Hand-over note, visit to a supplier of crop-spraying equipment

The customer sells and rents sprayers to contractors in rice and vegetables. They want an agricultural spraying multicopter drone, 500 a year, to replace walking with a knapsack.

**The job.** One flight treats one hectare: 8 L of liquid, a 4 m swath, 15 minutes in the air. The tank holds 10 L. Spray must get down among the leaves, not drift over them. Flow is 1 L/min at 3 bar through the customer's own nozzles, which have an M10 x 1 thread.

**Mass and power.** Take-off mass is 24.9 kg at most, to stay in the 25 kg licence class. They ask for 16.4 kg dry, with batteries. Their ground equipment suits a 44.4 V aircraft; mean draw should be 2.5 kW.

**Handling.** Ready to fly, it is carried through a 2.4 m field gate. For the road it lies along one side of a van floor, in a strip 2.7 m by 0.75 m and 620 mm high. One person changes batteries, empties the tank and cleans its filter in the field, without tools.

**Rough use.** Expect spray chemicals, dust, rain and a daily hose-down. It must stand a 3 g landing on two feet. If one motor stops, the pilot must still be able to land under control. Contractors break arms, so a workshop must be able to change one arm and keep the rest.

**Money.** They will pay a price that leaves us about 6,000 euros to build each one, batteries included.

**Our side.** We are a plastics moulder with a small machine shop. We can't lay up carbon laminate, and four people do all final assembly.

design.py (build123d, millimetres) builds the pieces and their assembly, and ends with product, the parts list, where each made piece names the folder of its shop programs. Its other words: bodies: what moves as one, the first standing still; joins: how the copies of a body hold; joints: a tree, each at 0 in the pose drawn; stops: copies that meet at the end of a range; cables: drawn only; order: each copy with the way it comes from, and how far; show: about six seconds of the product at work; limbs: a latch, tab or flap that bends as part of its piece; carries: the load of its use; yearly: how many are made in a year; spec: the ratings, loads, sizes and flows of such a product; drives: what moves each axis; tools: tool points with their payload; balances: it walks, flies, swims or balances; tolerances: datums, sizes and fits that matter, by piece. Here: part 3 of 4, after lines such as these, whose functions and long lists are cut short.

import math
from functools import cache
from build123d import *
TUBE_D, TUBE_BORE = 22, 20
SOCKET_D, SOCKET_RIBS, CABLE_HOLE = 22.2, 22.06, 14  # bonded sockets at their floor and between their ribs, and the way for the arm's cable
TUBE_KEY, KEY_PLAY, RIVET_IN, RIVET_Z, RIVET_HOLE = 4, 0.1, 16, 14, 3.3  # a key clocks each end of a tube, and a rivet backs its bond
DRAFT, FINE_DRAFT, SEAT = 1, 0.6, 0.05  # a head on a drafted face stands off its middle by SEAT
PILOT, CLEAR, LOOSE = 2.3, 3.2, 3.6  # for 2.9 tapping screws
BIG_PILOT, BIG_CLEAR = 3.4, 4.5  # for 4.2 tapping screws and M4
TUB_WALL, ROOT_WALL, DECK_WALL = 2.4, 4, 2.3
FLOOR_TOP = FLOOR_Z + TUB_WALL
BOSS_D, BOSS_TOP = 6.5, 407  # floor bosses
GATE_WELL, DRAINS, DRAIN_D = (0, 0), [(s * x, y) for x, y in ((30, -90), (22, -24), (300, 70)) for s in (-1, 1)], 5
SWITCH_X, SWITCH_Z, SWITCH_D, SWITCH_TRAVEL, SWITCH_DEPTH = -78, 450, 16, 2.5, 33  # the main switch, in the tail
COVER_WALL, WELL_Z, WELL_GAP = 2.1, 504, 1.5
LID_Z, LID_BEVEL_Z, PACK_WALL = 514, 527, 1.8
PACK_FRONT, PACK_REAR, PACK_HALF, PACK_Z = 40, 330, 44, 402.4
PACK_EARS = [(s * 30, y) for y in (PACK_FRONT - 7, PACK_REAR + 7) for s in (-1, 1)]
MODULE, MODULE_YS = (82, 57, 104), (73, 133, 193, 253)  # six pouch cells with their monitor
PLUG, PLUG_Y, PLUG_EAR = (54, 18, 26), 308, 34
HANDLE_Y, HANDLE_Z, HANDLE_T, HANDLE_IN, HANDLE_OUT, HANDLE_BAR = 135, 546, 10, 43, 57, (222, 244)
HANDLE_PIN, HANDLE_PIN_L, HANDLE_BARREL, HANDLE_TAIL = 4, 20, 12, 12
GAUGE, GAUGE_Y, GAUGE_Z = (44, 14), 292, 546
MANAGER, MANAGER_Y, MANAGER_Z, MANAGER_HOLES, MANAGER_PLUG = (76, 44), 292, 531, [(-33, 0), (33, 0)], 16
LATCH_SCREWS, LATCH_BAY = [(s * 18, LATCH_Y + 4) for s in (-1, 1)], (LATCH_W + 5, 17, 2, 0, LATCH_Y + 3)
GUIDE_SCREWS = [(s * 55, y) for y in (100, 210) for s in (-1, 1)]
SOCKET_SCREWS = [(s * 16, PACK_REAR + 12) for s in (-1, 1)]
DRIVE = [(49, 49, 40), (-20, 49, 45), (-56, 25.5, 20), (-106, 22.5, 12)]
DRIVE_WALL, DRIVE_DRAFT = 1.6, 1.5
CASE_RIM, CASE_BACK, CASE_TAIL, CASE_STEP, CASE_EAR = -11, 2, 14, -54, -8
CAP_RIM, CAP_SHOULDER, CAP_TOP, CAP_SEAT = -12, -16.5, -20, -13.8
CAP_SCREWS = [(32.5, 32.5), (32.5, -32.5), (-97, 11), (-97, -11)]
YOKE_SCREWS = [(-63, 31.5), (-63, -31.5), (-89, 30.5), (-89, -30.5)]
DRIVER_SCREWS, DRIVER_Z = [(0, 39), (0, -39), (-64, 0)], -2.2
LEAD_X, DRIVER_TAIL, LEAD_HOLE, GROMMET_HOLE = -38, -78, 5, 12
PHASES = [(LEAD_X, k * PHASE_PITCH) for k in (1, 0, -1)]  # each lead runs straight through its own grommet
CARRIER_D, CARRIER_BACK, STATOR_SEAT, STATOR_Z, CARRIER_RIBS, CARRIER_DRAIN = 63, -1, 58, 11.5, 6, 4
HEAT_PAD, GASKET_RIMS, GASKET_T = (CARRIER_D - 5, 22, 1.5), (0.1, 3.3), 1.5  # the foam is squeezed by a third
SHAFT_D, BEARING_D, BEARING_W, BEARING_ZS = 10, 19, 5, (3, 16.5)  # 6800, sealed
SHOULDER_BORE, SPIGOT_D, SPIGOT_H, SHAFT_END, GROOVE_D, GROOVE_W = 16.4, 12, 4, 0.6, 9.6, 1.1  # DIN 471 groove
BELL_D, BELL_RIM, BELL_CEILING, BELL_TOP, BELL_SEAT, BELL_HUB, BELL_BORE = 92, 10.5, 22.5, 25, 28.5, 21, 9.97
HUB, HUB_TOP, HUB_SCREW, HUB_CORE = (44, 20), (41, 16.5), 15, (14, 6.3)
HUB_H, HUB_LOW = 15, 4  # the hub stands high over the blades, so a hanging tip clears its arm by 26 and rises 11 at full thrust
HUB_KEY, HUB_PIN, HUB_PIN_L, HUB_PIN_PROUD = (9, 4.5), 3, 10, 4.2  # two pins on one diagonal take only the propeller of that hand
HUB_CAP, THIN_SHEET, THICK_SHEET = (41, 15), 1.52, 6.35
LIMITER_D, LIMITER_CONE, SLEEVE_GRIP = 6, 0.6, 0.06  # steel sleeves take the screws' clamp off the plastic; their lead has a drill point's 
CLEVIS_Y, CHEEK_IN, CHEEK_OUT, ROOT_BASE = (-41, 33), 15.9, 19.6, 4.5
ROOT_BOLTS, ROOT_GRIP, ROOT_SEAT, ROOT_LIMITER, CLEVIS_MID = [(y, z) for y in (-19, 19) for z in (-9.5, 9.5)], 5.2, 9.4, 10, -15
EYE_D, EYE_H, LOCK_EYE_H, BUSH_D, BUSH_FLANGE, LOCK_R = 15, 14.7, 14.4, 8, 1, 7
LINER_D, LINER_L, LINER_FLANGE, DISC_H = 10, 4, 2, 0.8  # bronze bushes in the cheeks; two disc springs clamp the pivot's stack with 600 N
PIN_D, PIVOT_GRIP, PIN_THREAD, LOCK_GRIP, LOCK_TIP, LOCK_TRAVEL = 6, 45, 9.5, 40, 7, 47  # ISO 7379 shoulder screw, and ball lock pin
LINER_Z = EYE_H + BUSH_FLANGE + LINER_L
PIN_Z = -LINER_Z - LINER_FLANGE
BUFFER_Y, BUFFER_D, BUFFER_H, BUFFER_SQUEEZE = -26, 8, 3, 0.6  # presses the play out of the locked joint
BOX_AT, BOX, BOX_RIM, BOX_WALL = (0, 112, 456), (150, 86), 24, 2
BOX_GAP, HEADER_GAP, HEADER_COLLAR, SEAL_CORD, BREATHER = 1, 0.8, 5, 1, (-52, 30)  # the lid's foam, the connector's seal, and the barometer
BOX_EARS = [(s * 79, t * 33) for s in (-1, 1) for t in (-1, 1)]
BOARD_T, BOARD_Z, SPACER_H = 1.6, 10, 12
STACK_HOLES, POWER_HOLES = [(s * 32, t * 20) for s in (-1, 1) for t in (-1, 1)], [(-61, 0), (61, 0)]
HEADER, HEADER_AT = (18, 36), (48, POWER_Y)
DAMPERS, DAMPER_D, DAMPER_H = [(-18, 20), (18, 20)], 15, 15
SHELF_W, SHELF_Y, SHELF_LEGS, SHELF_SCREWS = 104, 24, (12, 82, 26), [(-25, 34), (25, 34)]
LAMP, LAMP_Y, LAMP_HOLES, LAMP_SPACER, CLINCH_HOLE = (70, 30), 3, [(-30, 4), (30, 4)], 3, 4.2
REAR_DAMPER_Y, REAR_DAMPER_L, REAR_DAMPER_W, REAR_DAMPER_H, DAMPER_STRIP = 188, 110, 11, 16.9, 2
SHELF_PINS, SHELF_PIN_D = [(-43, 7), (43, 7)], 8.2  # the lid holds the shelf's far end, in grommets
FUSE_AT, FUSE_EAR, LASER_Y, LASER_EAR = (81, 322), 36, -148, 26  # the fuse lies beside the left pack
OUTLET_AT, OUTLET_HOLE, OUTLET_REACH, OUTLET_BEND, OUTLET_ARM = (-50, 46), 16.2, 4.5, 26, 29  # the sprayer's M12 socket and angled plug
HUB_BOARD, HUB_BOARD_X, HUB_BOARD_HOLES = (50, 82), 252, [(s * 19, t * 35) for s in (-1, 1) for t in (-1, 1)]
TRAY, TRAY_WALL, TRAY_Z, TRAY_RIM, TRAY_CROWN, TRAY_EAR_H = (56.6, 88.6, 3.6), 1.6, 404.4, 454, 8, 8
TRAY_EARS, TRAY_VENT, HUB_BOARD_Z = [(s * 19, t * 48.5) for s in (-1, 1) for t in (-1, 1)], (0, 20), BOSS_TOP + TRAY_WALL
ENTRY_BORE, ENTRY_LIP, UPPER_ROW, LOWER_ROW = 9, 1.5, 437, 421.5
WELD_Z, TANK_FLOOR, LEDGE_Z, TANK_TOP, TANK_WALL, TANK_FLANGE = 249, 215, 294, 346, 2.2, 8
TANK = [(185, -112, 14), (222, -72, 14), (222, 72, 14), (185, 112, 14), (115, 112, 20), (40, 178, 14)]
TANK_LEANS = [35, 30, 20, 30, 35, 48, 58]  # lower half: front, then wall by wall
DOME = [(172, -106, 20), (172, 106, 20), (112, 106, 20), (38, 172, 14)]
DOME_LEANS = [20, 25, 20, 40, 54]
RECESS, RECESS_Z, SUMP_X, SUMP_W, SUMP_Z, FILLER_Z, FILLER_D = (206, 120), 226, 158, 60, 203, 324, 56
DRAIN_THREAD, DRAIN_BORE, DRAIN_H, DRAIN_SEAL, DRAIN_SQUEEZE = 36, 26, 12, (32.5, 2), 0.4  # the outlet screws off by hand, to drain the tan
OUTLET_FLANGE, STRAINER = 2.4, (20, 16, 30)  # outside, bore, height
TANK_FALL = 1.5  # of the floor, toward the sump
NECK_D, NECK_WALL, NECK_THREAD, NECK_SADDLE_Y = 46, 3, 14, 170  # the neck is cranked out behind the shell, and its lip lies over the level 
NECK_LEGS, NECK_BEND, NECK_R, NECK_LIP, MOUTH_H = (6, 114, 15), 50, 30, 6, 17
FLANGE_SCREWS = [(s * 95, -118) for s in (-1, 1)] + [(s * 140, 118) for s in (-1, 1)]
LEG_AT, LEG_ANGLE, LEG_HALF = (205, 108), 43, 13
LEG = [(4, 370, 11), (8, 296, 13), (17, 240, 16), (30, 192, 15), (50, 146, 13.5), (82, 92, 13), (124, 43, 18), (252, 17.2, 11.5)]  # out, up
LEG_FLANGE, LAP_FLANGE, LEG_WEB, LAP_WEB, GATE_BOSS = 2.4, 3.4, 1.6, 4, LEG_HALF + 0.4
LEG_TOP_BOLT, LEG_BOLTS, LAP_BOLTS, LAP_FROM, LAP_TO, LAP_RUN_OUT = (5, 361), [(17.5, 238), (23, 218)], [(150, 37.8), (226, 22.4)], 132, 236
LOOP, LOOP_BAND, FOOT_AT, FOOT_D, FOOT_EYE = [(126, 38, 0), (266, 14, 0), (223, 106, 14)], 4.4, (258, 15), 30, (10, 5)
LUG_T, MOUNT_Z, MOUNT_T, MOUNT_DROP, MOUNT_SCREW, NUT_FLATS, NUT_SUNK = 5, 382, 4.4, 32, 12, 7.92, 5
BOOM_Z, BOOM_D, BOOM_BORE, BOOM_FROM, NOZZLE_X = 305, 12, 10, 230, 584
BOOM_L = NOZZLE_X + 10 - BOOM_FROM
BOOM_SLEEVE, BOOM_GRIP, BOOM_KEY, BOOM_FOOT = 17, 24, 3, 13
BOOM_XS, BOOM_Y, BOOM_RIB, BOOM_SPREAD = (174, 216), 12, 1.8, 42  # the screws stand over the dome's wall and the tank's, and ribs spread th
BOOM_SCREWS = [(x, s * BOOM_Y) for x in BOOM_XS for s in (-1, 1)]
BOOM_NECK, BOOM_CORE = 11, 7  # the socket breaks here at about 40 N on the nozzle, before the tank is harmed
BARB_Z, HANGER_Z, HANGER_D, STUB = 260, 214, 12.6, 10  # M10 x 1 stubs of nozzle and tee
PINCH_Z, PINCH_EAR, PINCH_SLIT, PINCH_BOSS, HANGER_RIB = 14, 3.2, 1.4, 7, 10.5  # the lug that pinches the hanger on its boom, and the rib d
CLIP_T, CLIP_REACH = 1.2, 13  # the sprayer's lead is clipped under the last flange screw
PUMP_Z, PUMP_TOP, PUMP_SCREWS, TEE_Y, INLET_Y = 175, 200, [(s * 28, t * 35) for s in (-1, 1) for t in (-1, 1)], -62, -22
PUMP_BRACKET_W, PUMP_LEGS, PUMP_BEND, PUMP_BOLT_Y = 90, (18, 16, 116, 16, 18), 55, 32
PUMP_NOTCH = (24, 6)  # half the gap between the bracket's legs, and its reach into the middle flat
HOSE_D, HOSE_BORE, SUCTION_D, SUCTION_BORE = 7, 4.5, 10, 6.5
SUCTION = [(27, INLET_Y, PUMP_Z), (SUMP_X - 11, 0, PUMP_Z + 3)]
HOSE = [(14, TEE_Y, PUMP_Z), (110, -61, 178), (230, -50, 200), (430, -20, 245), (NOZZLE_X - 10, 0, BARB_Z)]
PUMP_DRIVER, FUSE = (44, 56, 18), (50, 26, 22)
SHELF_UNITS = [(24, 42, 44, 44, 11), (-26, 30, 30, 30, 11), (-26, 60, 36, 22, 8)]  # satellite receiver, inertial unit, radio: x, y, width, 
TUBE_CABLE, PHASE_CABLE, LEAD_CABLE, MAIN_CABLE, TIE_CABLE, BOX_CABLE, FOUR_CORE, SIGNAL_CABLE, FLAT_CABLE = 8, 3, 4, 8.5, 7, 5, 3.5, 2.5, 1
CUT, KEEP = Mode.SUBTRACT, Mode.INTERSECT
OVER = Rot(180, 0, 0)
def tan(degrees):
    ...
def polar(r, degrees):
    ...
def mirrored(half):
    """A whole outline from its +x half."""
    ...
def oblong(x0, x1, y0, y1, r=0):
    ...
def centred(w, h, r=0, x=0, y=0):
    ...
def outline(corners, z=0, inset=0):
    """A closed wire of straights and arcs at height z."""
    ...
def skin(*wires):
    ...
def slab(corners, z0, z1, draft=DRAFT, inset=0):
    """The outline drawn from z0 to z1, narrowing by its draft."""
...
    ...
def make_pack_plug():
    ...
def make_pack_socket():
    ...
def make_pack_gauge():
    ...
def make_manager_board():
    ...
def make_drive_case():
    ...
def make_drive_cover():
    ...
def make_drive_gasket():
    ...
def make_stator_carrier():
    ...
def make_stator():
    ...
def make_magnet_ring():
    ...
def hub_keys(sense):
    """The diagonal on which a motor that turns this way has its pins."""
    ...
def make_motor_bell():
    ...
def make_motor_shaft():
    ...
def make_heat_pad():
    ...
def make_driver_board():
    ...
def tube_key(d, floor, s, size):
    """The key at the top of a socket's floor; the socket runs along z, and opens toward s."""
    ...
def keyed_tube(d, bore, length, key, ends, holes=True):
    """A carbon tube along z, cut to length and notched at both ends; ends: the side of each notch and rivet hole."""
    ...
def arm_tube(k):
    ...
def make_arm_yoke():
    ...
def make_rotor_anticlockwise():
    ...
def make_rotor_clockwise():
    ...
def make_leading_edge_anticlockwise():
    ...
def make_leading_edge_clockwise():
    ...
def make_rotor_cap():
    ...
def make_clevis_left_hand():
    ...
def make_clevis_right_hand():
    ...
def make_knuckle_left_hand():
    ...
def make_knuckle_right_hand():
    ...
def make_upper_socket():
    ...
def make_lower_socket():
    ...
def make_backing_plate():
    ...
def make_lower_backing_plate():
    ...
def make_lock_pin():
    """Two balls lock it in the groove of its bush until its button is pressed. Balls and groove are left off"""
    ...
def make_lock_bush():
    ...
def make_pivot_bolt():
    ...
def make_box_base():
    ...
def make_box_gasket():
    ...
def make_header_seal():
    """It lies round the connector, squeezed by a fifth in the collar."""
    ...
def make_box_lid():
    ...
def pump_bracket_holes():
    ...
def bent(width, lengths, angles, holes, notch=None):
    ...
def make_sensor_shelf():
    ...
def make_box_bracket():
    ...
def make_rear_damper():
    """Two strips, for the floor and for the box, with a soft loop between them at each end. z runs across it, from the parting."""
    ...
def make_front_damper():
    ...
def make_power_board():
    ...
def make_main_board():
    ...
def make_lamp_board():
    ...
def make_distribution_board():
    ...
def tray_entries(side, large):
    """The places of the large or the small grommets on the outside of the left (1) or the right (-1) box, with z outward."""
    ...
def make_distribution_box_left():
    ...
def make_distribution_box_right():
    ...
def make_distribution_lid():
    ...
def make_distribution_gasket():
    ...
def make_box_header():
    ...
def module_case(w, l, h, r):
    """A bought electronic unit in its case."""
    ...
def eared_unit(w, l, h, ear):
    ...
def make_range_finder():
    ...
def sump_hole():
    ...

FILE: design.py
def tank_flange(z0, z1):
    return [slab(mirrored(TANK), z0, z1, 0, -TANK_FLANGE), *(rod(x, y, 12, z0, z1) for x, y in FLANGE_SCREWS)]


def tank_bowl(wall):
    with BuildPart() as bowl:
        add(hull(mirrored(TANK), WELD_Z, both_sides(TANK_LEANS), WELD_Z + bool(wall), TANK_FLOOR - 6 + wall, wall))
        add(Pos(0, 0, TANK_FLOOR + wall) * Rot(0, TANK_FALL, 0) * brick(-300, 300, -300, 300, -30, 0), mode=CUT)
        add(slab(centred(SUMP_W, SUMP_W, 14, SUMP_X), TANK_FLOOR, SUMP_Z + wall, 10, wall))
        add(slab(centred(*RECESS, 12), TANK_FLOOR - 4, RECESS_Z + wall, 15, -wall - 0.8), mode=CUT)  # limits the slosh, and houses the pump's driver
    return bowl.part


def lug_holes():
    return [(point(base, s, k * (LEG_HALF + LUG_T), z), way(base, 0, -k), BIG_CLEAR, LUG_T + 1) for base in LEG_BASES for k in (-1, 1) for s, z in LEG_BOLTS]


def lug_faces(z):
    """The inner and the outer face of a lug, from the middle of its skid."""
    draft = (WELD_Z - z) * tan(FINE_DRAFT)
    return LEG_HALF + SEAT + draft, LEG_HALF + LUG_T - draft


@cache
def tank_bottom_moulding():
    ring = lambda k, z, s0, s1: outline(oblong(s0, s1, *sorted(k * face for face in lug_faces(z))), z)
    with BuildPart() as tank:
        add([tank_bowl(0), *tank_flange(WELD_Z - 2.5, WELD_Z)])
        add([base * skin(ring(k, WELD_Z - 0.3, -60, 32), ring(k, 209, 0, 31)) for base in LEG_BASES for k in (-1, 1)])  # a fork for each skid
        add([peg(x, y, BOSS_D, PUMP_TAB_Z + THIN_SHEET, RECESS_Z + 1, -DRAFT) for x, y in PUMP_BOLTS] + [peg(x, y, BOSS_D, WELD_Z - 1, WELD_Z - 8) for x, y in FLANGE_SCREWS])
        add([tank_bowl(TANK_WALL), sump_hole()], mode=CUT)
        add([pilot(x, y, PUMP_TAB_Z + THIN_SHEET, RECESS_Z) for x, y in PUMP_BOLTS] + [rod(x, y, PILOT, WELD_Z - 1, WELD_Z).fuse(peg(x, y, PILOT, WELD_Z - 1, WELD_Z - 9, -FINE_DRAFT)) for x, y in FLANGE_SCREWS], mode=CUT)
    return tank.part


def make_tank_bottom():
    with BuildPart() as tank:
        add(tank_bottom_moulding())
        add(drilled(lug_holes()), mode=CUT)
    return tank.part


def tank_dome(wall):
    with BuildPart() as dome:
        add(slab(mirrored(TANK), WELD_Z - bool(wall), LEDGE_Z - wall, 3, wall))
        add(hull(mirrored(DOME), LEDGE_Z, both_sides(DOME_LEANS), LEDGE_Z - wall, TANK_TOP - wall, wall))
    return dome.part


def filler_hole():
    return rod(0, FILLER.position.Y, NECK_D - 3 * NECK_LIP, FILLER_Z - 22, FILLER_Z + 22)


def boom_ribs():
    """Two ribs run from the dome through the bosses and down the tank's wall to its flange; a gusset beside each boss leans on the wall under it."""
    top, wall = BOOM_Z - 2, TANK[1][0]
    ring = lambda z, x0, x1, y0, y1: outline(oblong(x0, x1, y0, y1), z, (z - top) * tan(FINE_DRAFT))
    rib = lambda z, x0, x1: ring(z, x0, x1, BOOM_Y - BOOM_RIB / 2, BOOM_Y + BOOM_RIB / 2)
    gusset = lambda z, x, end: ring(z, x - BOOM_RIB / 2, x + BOOM_RIB / 2, BOOM_Y, end)
    ribs = [skin(rib(top, DOME[0][0] - 8, wall + 2), rib(WELD_Z + 1, DOME[0][0] - 8, wall + TANK_FLANGE - 1.5)),
            *(skin(gusset(top, x, BOOM_Y + 6), gusset(LEDGE_Z - 0.5, x, BOOM_SPREAD)) for x in BOOM_XS)]
    return ribs + [part.mirror(Plane.XZ) for part in ribs]


def make_tank_top():
    bosses = [(s * x, y) for x, y in BOOM_SCREWS for s in (-1, 1)]
    with BuildPart() as tank:
        add([tank_dome(0), *tank_flange(WELD_Z, WELD_Z + 2.5)])
        add([peg(x, y, BOSS_D, BOOM_Z - 1.5, LEDGE_Z - 1, -DRAFT) for x, y in bosses] + [side * rib for side in SIDES for rib in boom_ribs()])
        add(slab(centred(28, 2.2, y=NECK_SADDLE_Y), FILLER_Z + 5, LEDGE_Z - 1, -DRAFT) - FILLER * neck_body(0))  # the neck lies on this saddle
        add([tank_dome(TANK_WALL), filler_hole()], mode=CUT)
        add([pilot(x, y, BOOM_Z - 1.5, LEDGE_Z) for x, y in bosses] + [rod(x, y, CLEAR, WELD_Z, WELD_Z + 2.5) for x, y in FLANGE_SCREWS], mode=CUT)
    return tank.part


def neck_body(wall):
    """The neck's closed outside, or what lies a wall further in."""
    low, middle, high = NECK_LEGS
    r, mouth = NECK_D / 2 - wall, FILLER_D / 2 - wall
    with BuildPart() as body:
        with BuildLine(Plane.YZ) as route:
            stem = Line((0, wall), (0, low))
            bend = JernArc(stem @ 1, stem % 1, NECK_R, -NECK_BEND)
            reach = Line(bend @ 1, bend @ 1 + bend % 1 * middle)
            JernArc(reach @ 1, reach % 1, NECK_R, NECK_BEND)
        with BuildSketch(Plane.XY.offset(wall)):
            Circle(r)
        sweep(path=route.line)
        flare = NECK_H - 7 + 0.3 * wall
        add(Pos(0, NECK_OFFSET, 0) * turned([(0, NECK_H - high), (r, NECK_H - high), (r, flare - 7), (mouth, flare), (mouth, NECK_H - wall), (0, NECK_H - wall)]))
        rims = body.edges().group_by(Axis.Z)
        fillet(rims[0] + rims[-1], NECK_WALL + 0.5 - wall)
    return body.part


def neck_holes():
    return [((0, 0, 0), (0, 0, 1), NECK_D - 2 * NECK_LIP, NECK_WALL + 1), ((0, NECK_OFFSET, NECK_H), (0, 0, -1), FILLER_D - 2 * NECK_LIP, NECK_WALL + 1)]


def make_filler_neck():
    with BuildPart() as neck:
        add(neck_body(0))
        add([neck_body(NECK_WALL), *drilled(neck_holes())], mode=CUT)
    return neck.part


def make_filler_mouth():
    r = FILLER_D / 2
    return turned_piece([(r - NECK_LIP, 0), (r + 1.5, 0), (r + 1.5, 2), (r, 2), (r, MOUTH_H), (r - 2.5, MOUTH_H), (r - 2.5, 4), (r - NECK_LIP, 2)])


def make_filler_cap():
    r = FILLER_D / 2
    with BuildPart() as cap:
        add(turned([(0.6, 0), (r, 0), (r, -NECK_THREAD), (r + 2.5, -NECK_THREAD), (r + 2.5, 1), (r + 1, 2.5), (6, 2.5), (5, 6), (0.6, 6)]))
        add([Rot(0, 0, 30 * k) * rod(r + 2.5, 0, 3, -NECK_THREAD, 0) for k in range(12)])
    return cap.part

def barb(d, z0, z1, lead=0.3):
    """A hose tail along z, from its root z0 to its tip z1."""
    s = math.copysign(1, z1 - z0)
    return turned([(0, z0), (d / 2, z0), (d / 2, z1 - 4 * s), (d / 2 + 0.3, z1 - 4 * s), (d / 2 - lead, z1), (0, z1)])


def make_drain_neck():
    r, bore = DRAIN_THREAD / 2, DRAIN_BORE / 2
    return turned_piece([(bore, 0), (r + 2, 0), (r + 2, -2), (r, -2), (r, -DRAIN_H), (bore, -DRAIN_H)])


def make_tank_outlet():
    """An elbow under a flange, with a spigot for the strainer."""
    drop, rim, spigot = SUCTION[-1][2] - TANK_OUTLET.position.Z, DRAIN_SEAL[0] / 2, STRAINER[1] / 2 + 0.02
    with BuildPart() as outlet:
        add(turned([(0, 6), (spigot - 0.5, 6), (spigot, 5), (spigot, 0), (rim, 0), (rim, -OUTLET_FLANGE), (9, -OUTLET_FLANGE), (6, -6), (6, drop - 6), (0, drop - 6)]))
        add(Pos(0, 0, drop) * (Plane.YZ * barb(SUCTION_BORE, 0, -24)))
        add([rod(0, 0, 12, 6, 0), rod(0, 0, 6, 0, drop - 3), Plane.YZ * rod(0, drop, 4.5, 0, -24)], mode=CUT)
    return outlet.part


def make_outlet_nut():
    r, top, low = DRAIN_THREAD / 2, DRAIN_H - 1.5, -2 * OUTLET_FLANGE
    with BuildPart() as nut:
        add(turned([(12, -OUTLET_FLANGE), (r, -OUTLET_FLANGE), (r, top), (r + 2.5, top), (r + 2.5, low + 1), (r + 1.5, low), (12, low)]))
        add([Rot(0, 0, 45 * k) * rod(r + 2.5, 0, 4.5, low + 2, top - 1) for k in range(8)])
    return nut.part


def make_strainer():
    """The gauze over its windows is left off"""
    d, bore, h = STRAINER
    with BuildPart() as strainer:
        add(rod(0, 0, d, 0, h))
        add([rod(0, 0, bore, 0, h - 1.5), *(Rot(0, 0, 60 * k) * brick(-d, d, -3, 3, 7, h - 3) for k in range(3))], mode=CUT)
    return strainer.part


def make_pump_case():
    top = PUMP_TOP - PUMP_Z
    with BuildPart() as pump:
        add([Plane.XZ * slab(oblong(-22, 22, -24, top - 1, 4), 2, 46, 0), Plane.XZ * rod(0, 0, 36, 2, -62), slab(centred(68, 82, 5), top - 2, top, 0), brick(-12, 12, -3, 40, 10, top - 1)])
        add(Plane.YZ * Pos(INLET_Y, 0, 0) * barb(SUCTION_BORE, 20, 40))
        add([Plane.XZ * peg(s * 16, t * 18, 5.5, *ends, 15) for s in (-1, 1) for t in (-1, 1) for ends in ((46, 48), (2, 0))])  # the heads of its screws
        add([rod(x, y, CLEAR, top - 2, top) for x, y in PUMP_SCREWS], mode=CUT)
        add([Plane.YZ * rod(INLET_Y, 0, 4.5, 0, 40), Plane.XZ * rod(0, 0, 6, -INLET_Y - 3, 46), Plane.XZ * rod(0, 0, 10, 45 - STUB, 46), Plane.XZ * rod(0, 0, 20.6, -6, -56)], mode=CUT)
        add(Plane.XZ * rod(0, 0, 6.04, 10, -62), mode=CUT)
    return pump.part


def make_pump_rotor():
    return turned_piece([(0, -9), (3, -9), (3, 6.2), (10, 6.2), (10, 55.8), (3, 55.8), (3, 61), (0, 61)])


def make_hose_tee():
    with BuildPart() as tee:
        add([Plane.XZ * turned([(0, TEE_Y + 46 - STUB), (5, TEE_Y + 46 - STUB), (5, TEE_Y + 46), (6.5, TEE_Y + 46), (6.5, -9), (4.5, -9), (4.5, 4.5), (0, 4.5)]), Plane.YZ * rod(0, 0, 9.4, -13, 13)])
        add([Plane.YZ * barb(HOSE_BORE, 0, s * 26) for s in (-1, 1)])
        add([Plane.YZ * rod(0, 0, 3, -26, 26), Plane.XZ * rod(0, 0, 4.5, TEE_Y + 45 - STUB, 2)], mode=CUT)
    return tee.part


def hose(points, d, bore, heading):
    """A hose that leaves and arrives along x, straight where it lies on its tails."""
    lead, (first, *between, last) = Vector(heading * 14, 0, 0), map(Vector, points)
    with BuildPart() as part:
        with BuildLine() as route:
            Line(first, first + lead)
            Spline(first + lead, *between, last - lead, tangents=(lead, lead))
            Line(last - lead, last)
        with BuildSketch(Plane(first, z_dir=lead)):
            Circle(d / 2)
            Circle(bore / 2, mode=CUT)
        sweep(path=route.line)
    return part.part


def make_hose_left():
    return hose(HOSE, HOSE_D, HOSE_BORE, 1)


def make_hose_right():
    return hose([(-x, y, z) for x, y, z in HOSE], HOSE_D, HOSE_BORE, -1)


def make_suction_hose():
    return hose(SUCTION, SUCTION_D, SUCTION_BORE, 1)


def ear_clamp(d):
    with BuildPart() as clamp:
        add([rod(0, 0, d + 0.8, -2.5, 2.5), brick(-1.5, 1.5, -d / 2 - 2.5, 0, -2.5, 2.5)])
        add(rod(0, 0, d - 0.4, -3, 3), mode=CUT)
    return clamp.part


def make_lead_clip():
    with BuildPart() as clip:
        add([slab(oblong(-4, 4, -4, CLIP_REACH - 1, 2), 0, CLIP_T, 0), rod(0, CLIP_REACH, BOX_CABLE + 3.4, 0, 5)])
        add([rod(0, 0, CLEAR, 0, CLIP_T), rod(0, CLIP_REACH, BOX_CABLE + 0.2, 0, 5), brick(-2, 2, CLIP_REACH, 2 * CLIP_REACH, 0, 5)], mode=CUT)
    return clip.part


def make_pump_bracket():
    half, reach = PUMP_NOTCH
    gaps = [PUMP_FLATS[2] * slab(oblong(-half, half, *ends, 4), -5, 40, 0) for ends in ((-60, reach), (PUMP_LEGS[2] - reach, PUMP_LEGS[2] + 60))]
    return bent(PUMP_BRACKET_W, PUMP_LEGS, PUMP_ANGLES, pump_bracket_holes(), gaps)


def leg_outline():
    """The skid's side view: out along x, up along y."""
    line = [Vector(s, z) for s, z, _ in LEG]
    ways = [(line[min(k + 1, len(line) - 1)] - line[k]).normalized() + (line[k] - line[max(k - 1, 0)]).normalized() if 0 < k < len(line) - 1 else (line[1] - line[0] if k == 0 else line[-1] - line[-2]) for k in range(len(line))]
    radii = [6, *[400] * (len(line) - 3), 40, 4]
    flank = lambda side: [(*tuple(p + Vector(w.Y, -w.X).normalized() * side * row[2])[:2], r) for p, w, row, r in zip(line, ways, LEG, radii)]
    return flank(1) + flank(-1)[::-1]


@cache
def leg_beam():
    bosses = [(*LEG_TOP_BOLT, 13.6, LEG_HALF + 0.1), *((x, y, 9, lug_faces(y)[0] - SEAT) for x, y in LEG_BOLTS), *((x, y, 9, LEG_HALF) for x, y in LAP_BOLTS), (*LEG[3][:2], 9, GATE_BOSS)]
    nut = [(LEG_TOP_BOLT[0] + x, LEG_TOP_BOLT[1] + y, 0) for x, y in (polar(NUT_FLATS / math.sqrt(3), 60 * k) for k in range(6))]
    pocket = lambda s, flange: slab(leg_outline(), s * LEG_WEB, s * (LEG_HALF + 1), -FINE_DRAFT, flange)
    upright = lambda s: slab([(-50, LEG[5][1] - 132, 0), (LEG[5][0] + 300, LEG[5][1] + 300, 0), (-50, 400, 0)], 0, s * (LEG_HALF + 2), -DRAFT)
    with BuildPart() as beam:
        add(waisted(leg_outline(), -LEG_HALF, LEG_HALF, FINE_DRAFT))
        add([room for s in (-1, 1) for room in (pocket(s, LAP_FLANGE), pocket(s, LEG_FLANGE) & upright(s))], mode=CUT)
        add([peg(x, y, d, s * h, 0, -DRAFT) for x, y, d, h in bosses for s in (-1, 1)])
        add([half for hole in [(*LEG_TOP_BOLT, 5.2), *sized(LEG_BOLTS + LAP_BOLTS, BIG_PILOT - 0.1)] for half in cored(*hole, -LEG_HALF - 1, LEG_HALF + 1)], mode=CUT)
        add([slab(nut, s * (LEG_HALF - NUT_SUNK), s * (LEG_HALF + 1), 0) for s in (-1, 1)], mode=CUT)  # the wing screw's nut is pressed into one of these
        add(peg(*LEG[3][:2], 5, -GATE_BOSS, GATE_BOSS - 3), mode=CUT)
    return beam.part


def make_support_skid():
    run_out = [(LAP_FROM - LAP_RUN_OUT, -LEG_HALF - 1, 0), (300, -LEG_HALF - 1, 0), (300, 0, 0), (LAP_FROM - 5, 0, 14)]  # no notch where the lap begins
    knee = slab(oblong(LAP_FROM - 15, LAP_BOLTS[0][0] + LAP_RUN_OUT, 0, 120), LEG_WEB - 0.5, LAP_WEB, 60) - peg(*LAP_BOLTS[0], 6, 0, LEG_HALF)
    with BuildPart() as skid:
        add([leg_beam(), knee & slab(leg_outline(), 0, LAP_WEB + 1, DRAFT, 1)])  # a thicker web where half the section bears the landing
        add([Plane.XZ * slab(run_out, -120, 20, 0), slab(oblong(LAP_TO, 300, -20, 120), 0, LEG_HALF + 1, -DRAFT)], mode=CUT)  # the main skid laps on here
    return skid.part


def make_main_skid():
    """The sprung foot: a band that rises to a grip, and half of the lower bar."""
    with BuildPart() as skid:
        add(waisted(LOOP, -LEG_HALF, LEG_HALF, FINE_DRAFT))
        add(waisted(LOOP, -LEG_HALF - 1, LEG_HALF + 1, -FINE_DRAFT, LOOP_BAND), mode=CUT)
        add([slab(leg_outline(), 0, LEG_HALF + 1, -DRAFT, -0.3), slab(leg_outline(), 0, -LEG_HALF - 1, -FINE_DRAFT, 1), waisted(oblong(100, LAP_FROM + 2, 0, 100), -20, 20, -DRAFT)], mode=CUT)
        add(leg_beam() & slab(oblong(LAP_FROM, 300, -20, 120), 0, -LEG_HALF - 1))
        add([leg_beam() & slab(oblong(LAP_TO + 0.3, 300, -20, 120), 0, LEG_HALF + 1), *(peg(*FOOT_AT, FOOT_D, 0, s * (LEG_HALF + 3)) for s in (-1, 1))])
        add([peg(*FOOT_AT, FOOT_D - 2 * LOOP_BAND, s * LEG_WEB, s * (LEG_HALF + 4), -DRAFT) for s in (-1, 1)], mode=CUT)
        add([peg(*FOOT_AT, FOOT_EYE[0], s * LEG_HALF, 0, -DRAFT) for s in (-1, 1)])
        add([*cored(*FOOT_AT, FOOT_EYE[1], -LEG_HALF - 1, LEG_HALF + 1), *(peg(x, y, BIG_CLEAR, 0, -LEG_HALF, -FINE_DRAFT) for x, y in LAP_BOLTS)], mode=CUT)
    return skid.part


def mount_face(z):
    """Where the skid's side lies, at this height under the shell."""
    return LEG_HALF + 0.1 + SEAT - (MOUNT_Z + z - LEG_TOP_BOLT[1]) * tan(FINE_DRAFT)


def mount_thickness(z):
    return MOUNT_T + 2 * z * tan(FINE_DRAFT)


def mount_holes():
    z = LEG_TOP_BOLT[1] - MOUNT_Z
    return [((0, mount_face(z) + MOUNT_T, z), (0, -1, 0), 5.5, MOUNT_T + 1)]


@cache
def sprayer_mount_moulding():
    ring = lambda z, half: outline(oblong(-half, half, mount_face(z), mount_face(z) + mount_thickness(z), 1), z)
    with BuildPart() as mount:
        add([slab(oblong(-19, 19, -8, mount_face(0) + MOUNT_T - 1, 4), 0, -3, 0), skin(ring(0, 19), ring(-3, 19), ring(-18, 13), ring(-MOUNT_DROP, 10))])
        add([peg(x, y, 9, -1, -11) for x, y in MOUNT_SCREWS] + [slab(oblong(x - 1.2, x + 1.2, 2, mount_face(0) + 2), -1, -10) for x, _ in MOUNT_SCREWS])
        add([peg(x, y, BIG_PILOT, -1.5, -11, -FINE_DRAFT).fuse(rod(x, y, BIG_PILOT, 0, -1.5)) for x, y in MOUNT_SCREWS], mode=CUT)
        add(rod(0, 0, DRAIN_D, 0, -3), mode=CUT)
    return mount.part


def make_sprayer_mount():
    with BuildPart() as mount:
        add(sprayer_mount_moulding())
        add(drilled(mount_holes()), mode=CUT)
    return mount.part


def boom_bore(floor, mouth):
    return Plane.YZ * (peg(0, 0, BOOM_D + 0.1, floor, mouth, -0.5) - tube_key(BOOM_D, floor, math.copysign(1, mouth - floor), BOOM_KEY))


def boom_socket_bore(beyond=1):
    """The boom's seat, and the core of the neck and the foot."""
    return boom_bore(BOOM_FROM, BOOM_FROM + BOOM_GRIP + beyond).fuse(Plane.YZ * peg(0, 0, BOOM_CORE, BOOM_FROM, BOOM_XS[0] + 18))


def make_boom_socket():
    (inner, outer), foot, neck, r = BOOM_XS, BOOM_FOOT / 2, BOOM_NECK / 2, BOOM_SLEEVE / 2
    with BuildPart() as socket:
        add(Plane.YZ * turned([(0, inner + 15), (foot - 2.5, inner + 15), (foot - 1, inner + 18), (foot, outer - 8), (foot, outer + 5), (neck, outer + 7), (neck, BOOM_FROM - 4.5),
                               (r, BOOM_FROM - 1.5), (r, BOOM_FROM + BOOM_GRIP), (0, BOOM_FROM + BOOM_GRIP)]))
        add(slab(oblong(inner - 4.5, outer + 4.5, -BOOM_Y - 5, BOOM_Y + 5, 4), -1.5, 1.5, 0))
        add([skin(outline(oblong(inner - 3, inner + 18, -1.3, 1.3), 0), outline(oblong(inner + 11, inner + 17.5, -1.1, 1.1), s * (foot - 1.5))) for s in (-1, 1)])
        add([boom_socket_bore(), *(rod(x, y, CLEAR, -2, 2) for x, y in BOOM_SCREWS)], mode=CUT)
    return socket.part


def hanger_bores(beyond=0):
    """The boom's slit socket, the hose tail's bore and the bore of the drop tube, running on beyond their mouths."""
    slit = Plane.YZ * slab(oblong(-PINCH_SLIT / 2, PINCH_SLIT / 2, 0, PINCH_Z + 8), 9.5, -13 - beyond, -0.5)
    return boom_bore(10, -13 - beyond).fuse(slit), Plane.YZ * peg(0, BARB_Z - BOOM_Z, 2.2, -2, -24 - beyond, -0.5), peg(0, 0, 7.2, -9, HANGER_Z - BOOM_Z - beyond, -0.5)


def hanger_holes():
    return [((0, 0, HANGER_Z - BOOM_Z), (0, 0, 1), 10, STUB + 2)]


@cache
def nozzle_hanger_moulding():
    low, r = HANGER_Z - BOOM_Z, HANGER_D / 2
    with BuildPart() as hanger:
        add(Plane.YZ * turned([(0, -12), (BOOM_SLEEVE / 2, -12), (BOOM_SLEEVE / 2, 12), (4, 13.4), (0, 13.5)]))
        add(turned([(0, low), (r + 1.2, low), (r + 1.2, low + STUB + 5), (r, low + STUB + 7), (r, -18), (r + 1.5, -13), (r + 1.5, -2), (0, -2)]))
        add(Pos(0, 0, BARB_Z - BOOM_Z) * (Plane.YZ * barb(HOSE_BORE, 0, -23, 0.1)))
        add([Plane.XZ * waisted(mirrored([(9, 5, 0), (4.5, PINCH_Z + 6, 4.5)]), -PINCH_EAR, PINCH_EAR), Plane.XZ * peg(0, PINCH_Z, BOSS_D, -1, -PINCH_BOSS)])
        add(Plane.XZ * waisted(oblong(r - 1, HANGER_RIB, BARB_Z - BOOM_Z, -7, 2), -1.2, 1.2))
        add([*hanger_bores(), Plane.XZ * pilot(0, PINCH_Z, -PINCH_BOSS - 1, 0), Plane.XZ * peg(0, PINCH_Z, CLEAR, 0, PINCH_EAR + 1, -FINE_DRAFT)], mode=CUT)
    return hanger.part


def make_nozzle_hanger():
    with BuildPart() as hanger:
        add(nozzle_hanger_moulding())
        add(drilled(hanger_holes()), mode=CUT)  # M10 x 1
    return hanger.part


def make_nozzle_body():
    with BuildPart() as body:
        add(turned([(0, STUB), (5, STUB), (5, 0), (8, 0), (8, -26), (13, -26), (14, -28), (14, -40), (9, -44), (4.5, -44), (4.5, -52), (1.5, -57), (0, -57)]))
        add(Pos(0, 0, -17) * (Plane.YZ * turned([(0, 0), (7, 0), (7, -17), (13, -17), (14, -19), (14, -32), (10, -36), (0, -37)])))  # the check valve's cap
        add([rod(0, 0, 5, STUB, -50), rod(0, 0, 1.2, -50, -57)], mode=CUT)
    return body.part


# ---------------------------------------------------------------- standard parts
def turned_piece(profile):
    with BuildPart() as part:
        with BuildSketch(Plane.XZ):
            Polygon(*profile, align=None)
        revolve(axis=Axis.Z)
    return part.part


def ring_piece(d, bore, height):
    with BuildPart() as part:
        with BuildSketch():
            Circle(d / 2)
            Circle(bore / 2, mode=CUT)
        extrude(amount=height)
    return part.part


def tapping_screw(d, length):
    r, h = 0.95 * d, 0.83 * d
    with BuildPart() as screw:
        add(turned([(0, -length), (0.1 * d, -length), (d / 2, 0.8 * d - length), (d / 2, 0), (r, 0), (r, 0.55 * h), (0.65 * r, h), (0, h)]))
        add([Rot(0, 0, a) * brick(-0.45 * d, 0.45 * d, -0.1 * d, 0.1 * d, 0.45 * h, h) for a in (0, 90)], mode=CUT)
    return screw.part


def button_screw(d, length, flange=0):
    """ISO 7380, and with a flange ISO 7380-2"""
    r, h, key = {3: (2.85, 1.65, 2), 4: (3.8, 2.2, 2.5)}[d]
    with BuildPart() as screw:
        add(turned([(0, -length), (0.39 * d, -length), (d / 2, 0.12 * d - length), (d / 2, 0), (r, 0), (r, 0.15 * h), (0.88 * r, 0.45 * h), (0.45 * r, h), (0, h)]))
        if flange:
            add(rod(0, 0, flange, 0, 0.2 * d))
        with BuildSketch(Plane.XY.offset(h)):
            RegularPolygon(key / 2, 6, major_radius=False)
        extrude(amount=-0.6 * h, mode=CUT)
    return screw.part


def hexagon_nut(d, flats, hexagon, collar=0):
    """With a collar for its nylon ring, ISO 10511"""
    with BuildPart() as nut:
        with BuildSketch():
            RegularPolygon(flats / 2, 6, major_radius=False)
        extrude(amount=hexagon)
        if collar:
            add(peg(0, 0, 0.94 * flats, hexagon, hexagon + collar, 15))
        add(rod(0, 0, d, 0, hexagon + collar), mode=CUT)
    return nut.part


def make_clinch_nut():
    return turned_piece([(1.5, -0.9), (CLINCH_HOLE / 2, -0.9), (CLINCH_HOLE / 2, 0), (3.15, 0), (3.15, 1.5), (1.5, 1.5)])


def make_sprayer_socket():
    return turned_piece([(0, -19), (3, -19), (3, -15), (8, -15), (8, 0), (10, 0), (10, 4), (6, 4), (6, -5), (4.2, -5), (4.2, 3.5), (0, 3.5)])


def make_sprayer_plug():
    """Its threaded ring turns on the body; one piece here"""
    with BuildPart() as plug:
        add(turned([(4.35, 0), (6, 0), (6, 8.5), (10, 8.5), (10, 14), (9.5, 14), (9.5, OUTLET_BEND + 7), (7, OUTLET_BEND + 9.5), (0, OUTLET_BEND + 9.5), (0, 8.5), (4.35, 8.5)]))
        add(Pos(0, 0, OUTLET_BEND) * (Plane.YZ * turned([(0, 0), (7.5, 0), (7.5, OUTLET_ARM - 3), (5, OUTLET_ARM), (0, OUTLET_ARM)])))
    return plug.part


def make_wing_screw():
    with BuildPart() as screw:
        add([turned([(0, -35), (2, -35), (2.5, -34.4), (2.5, 0), (5, 0), (4, 8), (0, 8)]), Plane.XZ * slab(mirrored([(3, 2, 0), (13, 6, 2), (13, 14, 3), (3, 7, 0)]), -1.5, 1.5, 0)])
    return screw.part


def make_switch_body():
    r, floor = SWITCH_D / 2, -0.6 - SWITCH_TRAVEL
    with BuildPart() as body:
        add(turned([(0, floor), (6.1, floor), (6.1, 2), (r + 0.2, 2), (r + 1, 1.2), (r + 1, 0), (r, 0), (r, -15), (r - 1, -15), (r - 1, -26), (0, -26)]))
        add([brick(x - 0.25, x + 0.25, -1.4, 1.4, -SWITCH_DEPTH, -26) for x in (-4, 0, 4)])
    return body.part


def make_switch_button():
    return turned_piece([(0, -0.6), (6, -0.6), (6, 2.05), (5.75, 2.3), (0, 2.3)])


def make_circlip():
    with BuildPart() as clip:
        with BuildSketch():
            with Locations((0, 0.36)):
                Circle(GROOVE_D / 2 + 1.44)
            with Locations((0, -6)):
                Rectangle(8.4, 3)
            Circle(GROOVE_D / 2, mode=CUT)
            with Locations((0, -6)):
                Rectangle(2.4, 6, mode=CUT)
        extrude(amount=1)
    return clip.part


def grommet(hole, bore, lip):
    """Its skin is pierced smaller than the cable and seals on it. It is drawn without the skin"""
    r, back = hole / 2, -DRIVE_WALL
    return turned_piece([(bore / 2, lip), (r + 0.7 * lip, lip), (r + lip, lip / 2), (r + lip, 0), (r, 0), (r, back), (r + lip, back), (r + lip, back - lip / 2), (r + 0.7 * lip, back - lip), (bore / 2, back - lip)])


def make_cable_bush():
    r = CABLE_HOLE / 2
    return turned_piece([(r - 0.8, -1), (r + 1.2, -1), (r + 1.2, 0), (r + 0.02, 0), (r + 0.02, 5.9), (r - 0.3, 6.3), (r - 1.1, 6.3), (r - 1.5, 5.9), (r - 1.5, -0.3)])


def flanged_bush(d, length, flange_d, flange, play):
    bore = (PIN_D + play) / 2
    return turned_piece([(bore, flange), (flange_d / 2, flange), (flange_d / 2, 0), (d / 2, 0), (d / 2, 0.3 - length), (d / 2 - 0.3, -length), (bore, -length)])


def make_disc_spring():
    """It stands on its outer edge, as high as it is when fitted."""
    return turned_piece([(6.25, 0), (6.25, 0.7), (3.1, DISC_H), (3.1, DISC_H - 0.7)])


def rolled_sleeve(d, bore, length, lead, slope):
    """A slotted spring sleeve for a hole of d, down from z = 0, with a lead at its far end. Free, it is 0.3 larger."""
    d += SLEEVE_GRIP
    with BuildPart() as part:
        add(turned([(bore / 2, 0), (d / 2, 0), (d / 2, lead * slope - length), (d / 2 - lead, -length), *([(bore / 2, -length)] if 2 * lead < d - bore - 0.01 else [])]))
        add(brick(-0.18, 0.18, -d, 0, -length, 0), mode=CUT)
    return part.part


def limiter(length):
    return rolled_sleeve(LIMITER_D, BIG_CLEAR, length, (LIMITER_D + SLEEVE_GRIP - BIG_CLEAR) / 2, LIMITER_CONE)


def make_tube_rivet():
    """As set: its tail is swollen inside the tube."""
    back = TUBE_BORE / 2 - 0.3 - RIVET_Z
    return turned_piece([(0, 0.4), (1, 0.4), (1, 1.1), (2.2, 0.95), (3.2, 0.4), (3.2, 0), (1.6, 0), (1.6, back), (2.3, back - 0.3), (2.3, back - 1.6), (1.6, back - 3.2), (1.2, back - 4.2), (0, back - 4.2)])


def make_handle_pin():
    r = HANDLE_PIN / 2
    return turned_piece([(0, 0), (r - 0.4, 0), (r, 0.4), (r, HANDLE_PIN_L - 0.4), (r - 0.4, HANDLE_PIN_L), (0, HANDLE_PIN_L)])


def across_leg(k, side, s=0, z=0, out=0):
    """The place of a screw through skid k, this far out from its middle on one side."""
    return LEG_BASES[k] * Pos(s, side * out, z) * Rot(-90 * side, 0, 0)


def pick(places, marks, mark):
    return [place for place, m in zip(places, marks) if m == mark]


if __name__ == "__main__":
    short, medium, stack_screw = tapping_screw(2.9, 9.5), tapping_screw(2.9, 13), tapping_screw(2.9, 22)
    mount_screw, lug_screw, skid_screw = tapping_screw(4.2, 13), tapping_screw(4.2, 16), tapping_screw(4.2, 22)
    root_bolt, rotor_screw, damper_screw, small_screw = button_screw(4, 16, ROOT_SEAT), button_screw(4, 25), button_screw(4, 6), button_screw(3, 8)
    root_limiter, hub_limiter, hub_pin, rivet = limiter(ROOT_LIMITER), limiter(HUB_H), rolled_sleeve(HUB_PIN, 1.8, HUB_PIN_L, 0.3, 2), make_tube_rivet()
    lock_nut, small_nut, clinch_nut = hexagon_nut(5, 8, 4.7, 1.5), hexagon_nut(3, 5.5, 2.4, 1.6), make_clinch_nut()
    case, drive_cover, gasket, yoke = make_drive_case(), make_drive_cover(), make_drive_gasket(), make_arm_yoke()
    drive_grommet, lead_grommet, cable_bush = grommet(GROMMET_HOLE, TUBE_CABLE, 2), grommet(LEAD_HOLE, PHASE_CABLE, 1.5), make_cable_bush()
    carrier, stator, magnets, bell, shaft = make_stator_carrier(), make_stator(), make_magnet_ring(), make_motor_bell(), make_motor_shaft()
    outer_ring, inner_ring = ring_piece(BEARING_D, 12.9, BEARING_W), ring_piece(12.9, SHAFT_D, BEARING_W)
    wave_washer, shim, circlip = ring_piece(18.6, 15.3, 1), ring_piece(13, SHAFT_D + 0.05, 1), make_circlip()
    heat_pad, driver, rotor_cap = make_heat_pad(), make_driver_board(), make_rotor_cap()
    clevises, knuckles = {1: make_clevis_left_hand(), -1: make_clevis_right_hand()}, {1: make_knuckle_left_hand(), -1: make_knuckle_right_hand()}
    upper_socket, lower_socket, backing, lower_backing = make_upper_socket(), make_lower_socket(), make_backing_plate(), make_lower_backing_plate()
    bush, liner = flanged_bush(BUSH_D, 9, 12, BUSH_FLANGE, 0.04), flanged_bush(LINER_D, LINER_L, 14, LINER_FLANGE, 0.03)
    pivot_bolt, pivot_washer, disc, lock_pin, lock_bush = make_pivot_bolt(), ring_piece(10, 5.3, 1), make_disc_spring(), make_lock_pin(), make_lock_bush()
    buffer = turned_piece([(0, 0), (BUFFER_D / 2, 0), (BUFFER_D / 2, -BUFFER_H), (0, -BUFFER_H)])
    front_tube, rear_tube, upper_tube, lower_tube = map(arm_tube, (0, 1, 4, 6))
    pack_case, pack_lid, handle, handle_pin, pad = make_pack_case(), make_pack_lid(), make_pack_handle(), make_handle_pin(), make_pack_pad()
    module, plug, socket, gauge, manager, guide = make_cell_module(), make_pack_plug(), make_pack_socket(), make_pack_gauge(), make_manager_board(), make_pack_guide()
    latch, vent = make_pack_latch(), turned_piece([(0, 0), (5, 0), (5, 0.3), (0, 0.3)])
    hub_lid, hub_gasket, entry_grommet = make_distribution_lid(), make_distribution_gasket(), grommet(GROMMET_HOLE, ENTRY_BORE, ENTRY_LIP)
    hub_board, damper, spacer, lamp_spacer = make_distribution_board(), make_front_damper(), ring_piece(6, CLEAR, SPACER_H), ring_piece(6, CLEAR, LAMP_SPACER)
    support, skid, mount, wing_screw = make_support_skid(), make_main_skid(), make_sprayer_mount(), make_wing_screw()
    boom_socket, boom, hanger, nozzle = make_boom_socket(), keyed_tube(BOOM_D, BOOM_BORE, BOOM_L, BOOM_KEY, (1, 1), False), make_nozzle_hanger(), make_nozzle_body()
    hose_clamp, suction_clamp = ear_clamp(HOSE_D), ear_clamp(SUCTION_D)
    assembly = Compound(children=[
        Location() * make_shell_tub(),  # Shell tub-1
        Location() * make_shell_deck(),  # Shell deck-1
        Location() * make_top_cover(),  # Top cover-1
        *[place * short for place in screwed(cover_posts(), WELL_Z + COVER_WALL)],  # Top cover screw
        CHEEK * make_intake_left(),  # Left intake-1
        RIGHT_CHEEK * make_intake_right(),  # Right intake-1
        *[place * backing for place in BACKINGS[:6]],  # Backing plate
        *[place * lower_backing for place in BACKINGS[6:]],  # Lower backing plate
        *[place * cable_bush for place in BACKINGS],  # Cable bush
        *[place * root_limiter for place in BOLT_SEATS],  # Root sleeve
        *[place * root_bolt for place in BOLT_SEATS],  # Root bolt, thread lock
        *[place * clevises[1] for place in HINGES[:2]],  # Left hand clevis
        *[place * clevises[-1] for place in HINGES[2:]],  # Right hand clevis
        *[place * knuckles[1] for place in HINGES[:2]],  # Left hand knuckle
        *[place * knuckles[-1] for place in HINGES[2:]],  # Right hand knuckle
        *[place * flip * Pos(0, 0, h) * bush for pivot, eye in zip(PIVOTS, LOCK_EYES) for place, h in ((pivot, EYE_H), (eye, LOCK_EYE_H)) for flip in FLIPS],  # Knuckle bush
        *[place * Pos(0, 0, LINER_Z) * liner for pivot, eye in zip(PIVOTS, LOCK_EYES) for place in (pivot, pivot * OVER, eye * OVER)],  # Clevis bush
        *[hinge * Pos(BUFFER_SQUEEZE - LOCK_R - BUFFER_H, hand * BUFFER_Y, 0) * Rot(0, -90, 0) * buffer for hinge, hand in zip(HINGES, HANDS)],  # Fold buffer
        *[place * Pos(0, 0, PIN_Z) * OVER * pivot_bolt for place in PIVOTS],  # Pivot bolt
        *[place * Pos(0, 0, DISC_H - PIN_Z) * flip * disc for place in PIVOTS for flip in FLIPS],  # Disc spring
        *[place * Pos(0, 0, PIN_Z + PIVOT_GRIP) * pivot_washer for place in PIVOTS],  # Pivot washer
        *[place * Pos(0, 0, PIN_Z + PIVOT_GRIP + 1) * lock_nut for place in PIVOTS],  # Pivot nut
        *[place * lock_pin for place in LOCKS],  # Lock pin
        *[place * Pos(0, 0, CHEEK_OUT + SEAT) * lock_bush for place in LOCK_EYES],  # Lock bush
        *[place * upper_socket for place in ARMS[4:6]],  # Upper arm socket
        *[place * lower_socket for place in ARMS[6:]],  # Lower arm socket
        *[place * front_tube for place in TUBES[0:4:2]],  # Front arm tube
        *[place * rear_tube for place in TUBES[1:4:2]],  # Rear arm tube
        *[place * upper_tube for place in TUBES[4:6]],  # Upper arm tube
        *[place * lower_tube for place in TUBES[6:]],  # Lower arm tube
        *[place * yoke for place in DRIVES],  # Arm yoke
        *[place * rivet for place in RIVETS],  # Tube rivet
        *[drive * place * medium for drive in DRIVES for place in screwed(YOKE_SCREWS, CASE_RIM, True)],  # Yoke screw
        *[place * case for place in DRIVES],  # Drive case
        *[place * Pos(DRIVE[-1][0] - CASE_RIM * tan(DRIVE_DRAFT), 0, 0) * Rot(0, DRIVE_DRAFT - 90, 0) * drive_grommet for place in DRIVES],  # Drive grommet
        *[drive * place * lead_grommet for drive in DRIVES for place in screwed(PHASES, CASE_BACK)],  # Lead grommet
        *[place * carrier for place in DRIVES],  # Stator carrier
        *[place * Pos(0, 0, STATOR_Z) * stator for place in DRIVES],  # Motor stator
        *[place * Pos(0, 0, z) * outer_ring for place in DRIVES for z in BEARING_ZS],  # Bearing outer ring
        *[place * Pos(0, 0, z) * inner_ring for place in BELLS for z in BEARING_ZS],  # Bearing inner ring
        *[place * Pos(0, 0, BEARING_ZS[0] + BEARING_W) * wave_washer for place in DRIVES],  # Wave washer
        *[place * Pos(0, 0, BEARING_ZS[1] + BEARING_W) * shim for place in BELLS],  # Shim ring
        *[place * Pos(0, 0, BEARING_ZS[0] - 1) * circlip for place in BELLS],  # Circlip
        *[place * bell for place in BELLS],  # Motor bell
        *[place * shaft for place in BELLS],  # Motor shaft
        *[frame * place * hub_pin for frame, sense in zip(BELLS, SENSES) for place in screwed(hub_keys(sense), BELL_SEAT + HUB_PIN_PROUD)],  # Hub pin
        *[place * Pos(0, 0, BELL_RIM) * magnets for place in BELLS],  # Magnet ring
        *[place * Pos(0, 0, DRIVER_Z - 0.15) * heat_pad for place in DRIVES],  # Heat pad
        *[place * driver for place in DRIVERS],  # Driver board
        *[drive * place * short for drive in DRIVERS for place in screwed(DRIVER_SCREWS, BOARD_T)],  # Driver screw
        *[place * Pos(0, 0, CAP_RIM) * gasket for place in DRIVES],  # Drive gasket
        *[place * drive_cover for place in pick(DRIVES, COVERS, "Drive cover")],  # Drive cover
        *[place * drive_cover for place in pick(DRIVES, COVERS, "Rear drive cover")],  # Rear drive cover
        *[drive * place * short for drive in DRIVES for place in screwed(CAP_SCREWS, CAP_SEAT, True)],  # Drive cover screw

        *[place * make_rotor_clockwise() for place in pick(ROTORS, SENSES, -1)],  # Clockwise propeller
        *[place * make_rotor_anticlockwise() for place in pick(ROTORS, SENSES, 1)],  # Anticlockwise propeller
        *[place * side * make_leading_edge_clockwise() for place in pick(ROTORS, SENSES, -1) for side in SIDES],  # Clockwise leading edge
        *[place * side * make_leading_edge_anticlockwise() for place in pick(ROTORS, SENSES, 1) for side in SIDES],  # Anticlockwise leading edge
        *[place * Pos(s * HUB_SCREW, 0, HUB_H - HUB_LOW) * hub_limiter for place in ROTORS for s in (-1, 1)],  # Hub sleeve
        *[place * Pos(0, 0, BELL_SEAT + HUB_H) * rotor_cap for place in BELLS],  # Hub cap
        *[place * Pos(s * HUB_SCREW, 0, BELL_SEAT + HUB_H + THIN_SHEET) * rotor_screw for place in BELLS for s in (-1, 1)],  # Hub screw, thread lock
        *[place * guide for place in PACKS],  # Pack guide
        *[pack * place * short for pack in PACKS for place in screwed(GUIDE_SCREWS, BOSS_TOP + 2.4)],  # Guide screw
        *[place * latch for place in PACKS],  # Pack latch
        *[pack * place * short for pack in PACKS for place in screwed(LATCH_SCREWS, BOSS_TOP + 3)],  # Latch screw
        *[place * socket for place in PLUGS],  # Pack socket
        *[pack * place * short for pack in PACKS for place in screwed(SOCKET_SCREWS, BOSS_TOP + 2)],  # Socket screw
        *[place * pack_case for place in PACKS],  # Pack case
        *[place * Pos(0, 0, FLOOR_TOP) * pad for place in PACKS],  # Pack pad
        *[place * Pos(0, y, PACK_Z + PACK_WALL) * module for place in PACKS for y in MODULE_YS],  # Cell module
        *[place * plug for place in PLUGS],  # Pack plug
        *[place * Pos(s * PLUG_EAR, 0, 12) * short for place in PLUGS for s in (-1, 1)],  # Plug screw
        *[place * manager for place in MANAGERS],  # Manager board
        *[board * place * short for board in MANAGERS for place in screwed(MANAGER_HOLES, BOARD_T)],  # Manager screw
        *[place * pack_lid for place in PACKS],  # Pack lid
        *[pack * place * short for pack in PACKS for place in screwed(PACK_EARS, LID_Z - 2.5, True)],  # Pack screw
        *[place * Pos(0, GAUGE_Y, GAUGE_Z) * gauge for place in PACKS],  # Charge gauge
        *[place * handle for place in HANDLES],  # Pack handle
        *[place * side * ALONG_X * Pos(0, 0, HANDLE_OUT - HANDLE_PIN_L) * handle_pin for place in HANDLES for side in SIDES],  # Handle pin
        TRAYS[0] * make_distribution_box_left(),  # Left distribution box-1
        TRAYS[1] * make_distribution_box_right(),  # Right distribution box-1
        *[tray * place * entry_grommet for tray, side in zip(TRAYS, (1, -1)) for place in tray_entries(side, True)],  # Entry grommet
        *[tray * place * lead_grommet for tray, side in zip(TRAYS, (1, -1)) for place in tray_entries(side, False)],  # Signal grommet
        *[tray * Pos(0, 0, TRAY_RIM - GASKET_T) * hub_gasket for tray in TRAYS],  # Distribution gasket
        *[tray * hub_lid for tray in TRAYS],  # Distribution lid
        *[tray * Pos(*TRAY_VENT, TRAY_RIM + TRAY_CROWN) * vent for tray in TRAYS],  # Distribution vent
        *[tray * place * short for tray in TRAYS for place in screwed(TRAY_EARS, TRAY_RIM + 2.4)],  # Distribution lid screw
        *[place * hub_board for place in HUBS],  # Distribution board
        *[board * place * short for board in HUBS for place in screwed(HUB_BOARD_HOLES, BOARD_T)],  # Distribution screw
        MAIN_FUSE * eared_unit(*FUSE, FUSE_EAR),  # Main fuse-1
        Pos(0, LASER_Y, BOSS_TOP) * make_range_finder(),  # Range finder-1
        *[unit * Pos(s * ear, 0, 2) * short for unit, ear in FLOOR_UNITS for s in (-1, 1)],  # Floor screw
        MAIN_SWITCH * make_switch_body(),  # Main switch-1
        MAIN_SWITCH * make_switch_button(),  # Main switch button-1
        MAIN_SWITCH * Pos(0, 0, -TUB_WALL) * OVER * hexagon_nut(SWITCH_D, 18, 3),  # Main switch nut-1
        OUTLET * make_sprayer_socket(),  # Sprayer socket-1
        Pos(*OUTLET_AT, FLOOR_TOP) * hexagon_nut(16, 19, 3),  # Sprayer socket nut-1
        OUTLET * Pos(0, 0, -OUTLET_REACH) * make_sprayer_plug(),  # Sprayer plug-1
        BRACKET * make_box_bracket(),  # Box bracket-1
        *[BRACKET * BRACKET_FOOT * place * short for place in screwed(FOOT_HOLES, THIN_SHEET)],  # Bracket screw
        *[CONTROL * Pos(x, y, -DAMPER_H) * damper for x, y in DAMPERS],  # Front damper
        *[CONTROL * place * damper_screw for place in screwed(DAMPERS, BOX_WALL) + screwed(DAMPERS, -DAMPER_H - THIN_SHEET, True)],  # Damper screw, nylon patch
        Pos(0, REAR_DAMPER_Y, FLOOR_TOP) * Rot(90, 0, 0) * make_rear_damper(),  # Rear damper-1
        CONTROL * make_box_base(),  # Control box-1
        CONTROL * Pos(0, 0, BOX_RIM - GASKET_T) * make_box_gasket(),  # Box gasket-1
        CONTROL * Pos(*BREATHER, -0.3) * vent,  # Box vent-1
        CONTROL * make_box_lid(),  # Control box lid-1
        *[CONTROL * place * short for place in screwed(BOX_EARS, BOX_RIM + 2.4)],  # Box lid screw
        POWER_AT * make_power_board(),  # Power board-1
        CONTROL * Pos(*HEADER_AT, 0) * make_box_header(),  # Box connector-1
        CONTROL * Pos(*HEADER_AT, 1) * make_header_seal(),  # Connector seal-1
        *[POWER_AT * place * short for place in screwed(POWER_HOLES, BOARD_T)],  # Power board screw
        *[POWER_AT * place * spacer for place in screwed(STACK_HOLES, BOARD_T)],  # Board spacer
        MAIN_AT * make_main_board(),  # Main board-1
        *[MAIN_AT * place * stack_screw for place in screwed(STACK_HOLES, BOARD_T)],  # Main board screw
        SHELF * make_sensor_shelf(),  # Sensor shelf-1
        *[CONTROL * place * short for place in screwed(SHELF_SCREWS, BOARD_Z + THIN_SHEET)],  # Shelf screw
        *[CONTROL * place * drive_grommet for place in screwed(SHELF_PINS, LAMP_Z + 0.04)],  # Shelf grommet
        UNITS[0] * module_case(*SHELF_UNITS[0][2:], 6),  # Satellite receiver-1
        UNITS[1] * module_case(*SHELF_UNITS[1][2:], 3),  # Inertial unit-1
        UNITS[2] * module_case(*SHELF_UNITS[2][2:], 2),  # Radio receiver-1
        LAMP_AT * make_lamp_board(),  # Lamp board-1
        *[LAMP_AT * place * lamp_spacer for place in screwed(LAMP_HOLES, -LAMP_SPACER)],  # Lamp spacer
        *[LAMP_AT * place * small_screw for place in screwed(LAMP_HOLES, BOARD_T)],  # Lamp screw, nylon patch
        *[LAMP_AT * place * clinch_nut for place in screwed(LAMP_HOLES, -LAMP_SPACER - THIN_SHEET, True)],  # Lamp nut
        *[place * mount for place in MOUNTS],  # Sprayer mount
        *[frame * place * mount_screw for frame in MOUNTS for place in screwed(MOUNT_SCREWS, TUB_WALL)],  # Mount screw
        *[across_leg(k, side, *LEG_TOP_BOLT, mount_face(LEG_TOP_BOLT[1] - MOUNT_Z) + mount_thickness(LEG_TOP_BOLT[1] - MOUNT_Z) + SEAT) * wing_screw for k, side in enumerate(LEG_SIDES)],  # Wing screw
        *[across_leg(k, -side, *LEG_TOP_BOLT, LEG_HALF - NUT_SUNK) * lock_nut for k, side in enumerate(LEG_SIDES)],  # Skid nut
        *[place * support for place in SKIDS],  # Support skid
        *[place * skid for place in SKIDS],  # Main skid
        *[frame * place * skid_screw for frame in SKIDS for place in screwed(LAP_BOLTS, -LEG_HALF, True)],  # Skid screw
        *[across_leg(k, side, s, z, lug_faces(z)[1] + SEAT) * lug_screw for k in range(4) for side in (1, -1) for s, z in LEG_BOLTS],  # Lug screw
        Location() * make_tank_bottom(),  # Tank bottom-1
        Location() * make_tank_top(),  # Tank top-1
        LEAD_CLIP * make_lead_clip(),  # Lead clip-1
        *[place * short for place in [*screwed(FLANGE_SCREWS[:-1], WELD_Z + 2.5), LEAD_CLIP * Pos(0, 0, CLIP_T)]],  # Flange screw
        FILLER * make_filler_neck(),  # Filler neck-1
        FILLER * Pos(0, NECK_OFFSET, NECK_H) * make_filler_mouth(),  # Filler mouth-1
        FILLER * Pos(0, NECK_OFFSET, NECK_H + MOUTH_H) * make_filler_cap(),  # Filler cap-1
        Pos(SUMP_X, 0, SUMP_Z) * make_drain_neck(),  # Drain neck-1
        TANK_OUTLET * make_tank_outlet(),  # Tank outlet-1
        TANK_OUTLET * make_outlet_nut(),  # Outlet nut-1
        TANK_OUTLET * ring_piece(DRAIN_SEAL[0], DRAIN_BORE, DRAIN_SEAL[1]),  # Outlet seal-1
        TANK_OUTLET * make_strainer(),  # Strainer-1
        PUMP_BRACKET * make_pump_bracket(),  # Pump bracket-1
        *[place * short for place in screwed(PUMP_BOLTS, PUMP_TAB_Z, True)],  # Pump bracket screw
        Pos(0, 0, PUMP_TOP + THIN_SHEET) * module_case(*PUMP_DRIVER, 4),  # Pump driver-1
        PUMP * make_pump_case(),  # Pump case-1
        PUMP * Rot(-90, 0, 0) * make_pump_rotor(),  # Pump shaft-1
        *[place * small_screw for place in screwed(PUMP_SCREWS, PUMP_TOP - 2, True)],  # Pump screw
        *[place * small_nut for place in screwed(PUMP_SCREWS, PUMP_TOP + THIN_SHEET)],  # Pump nut
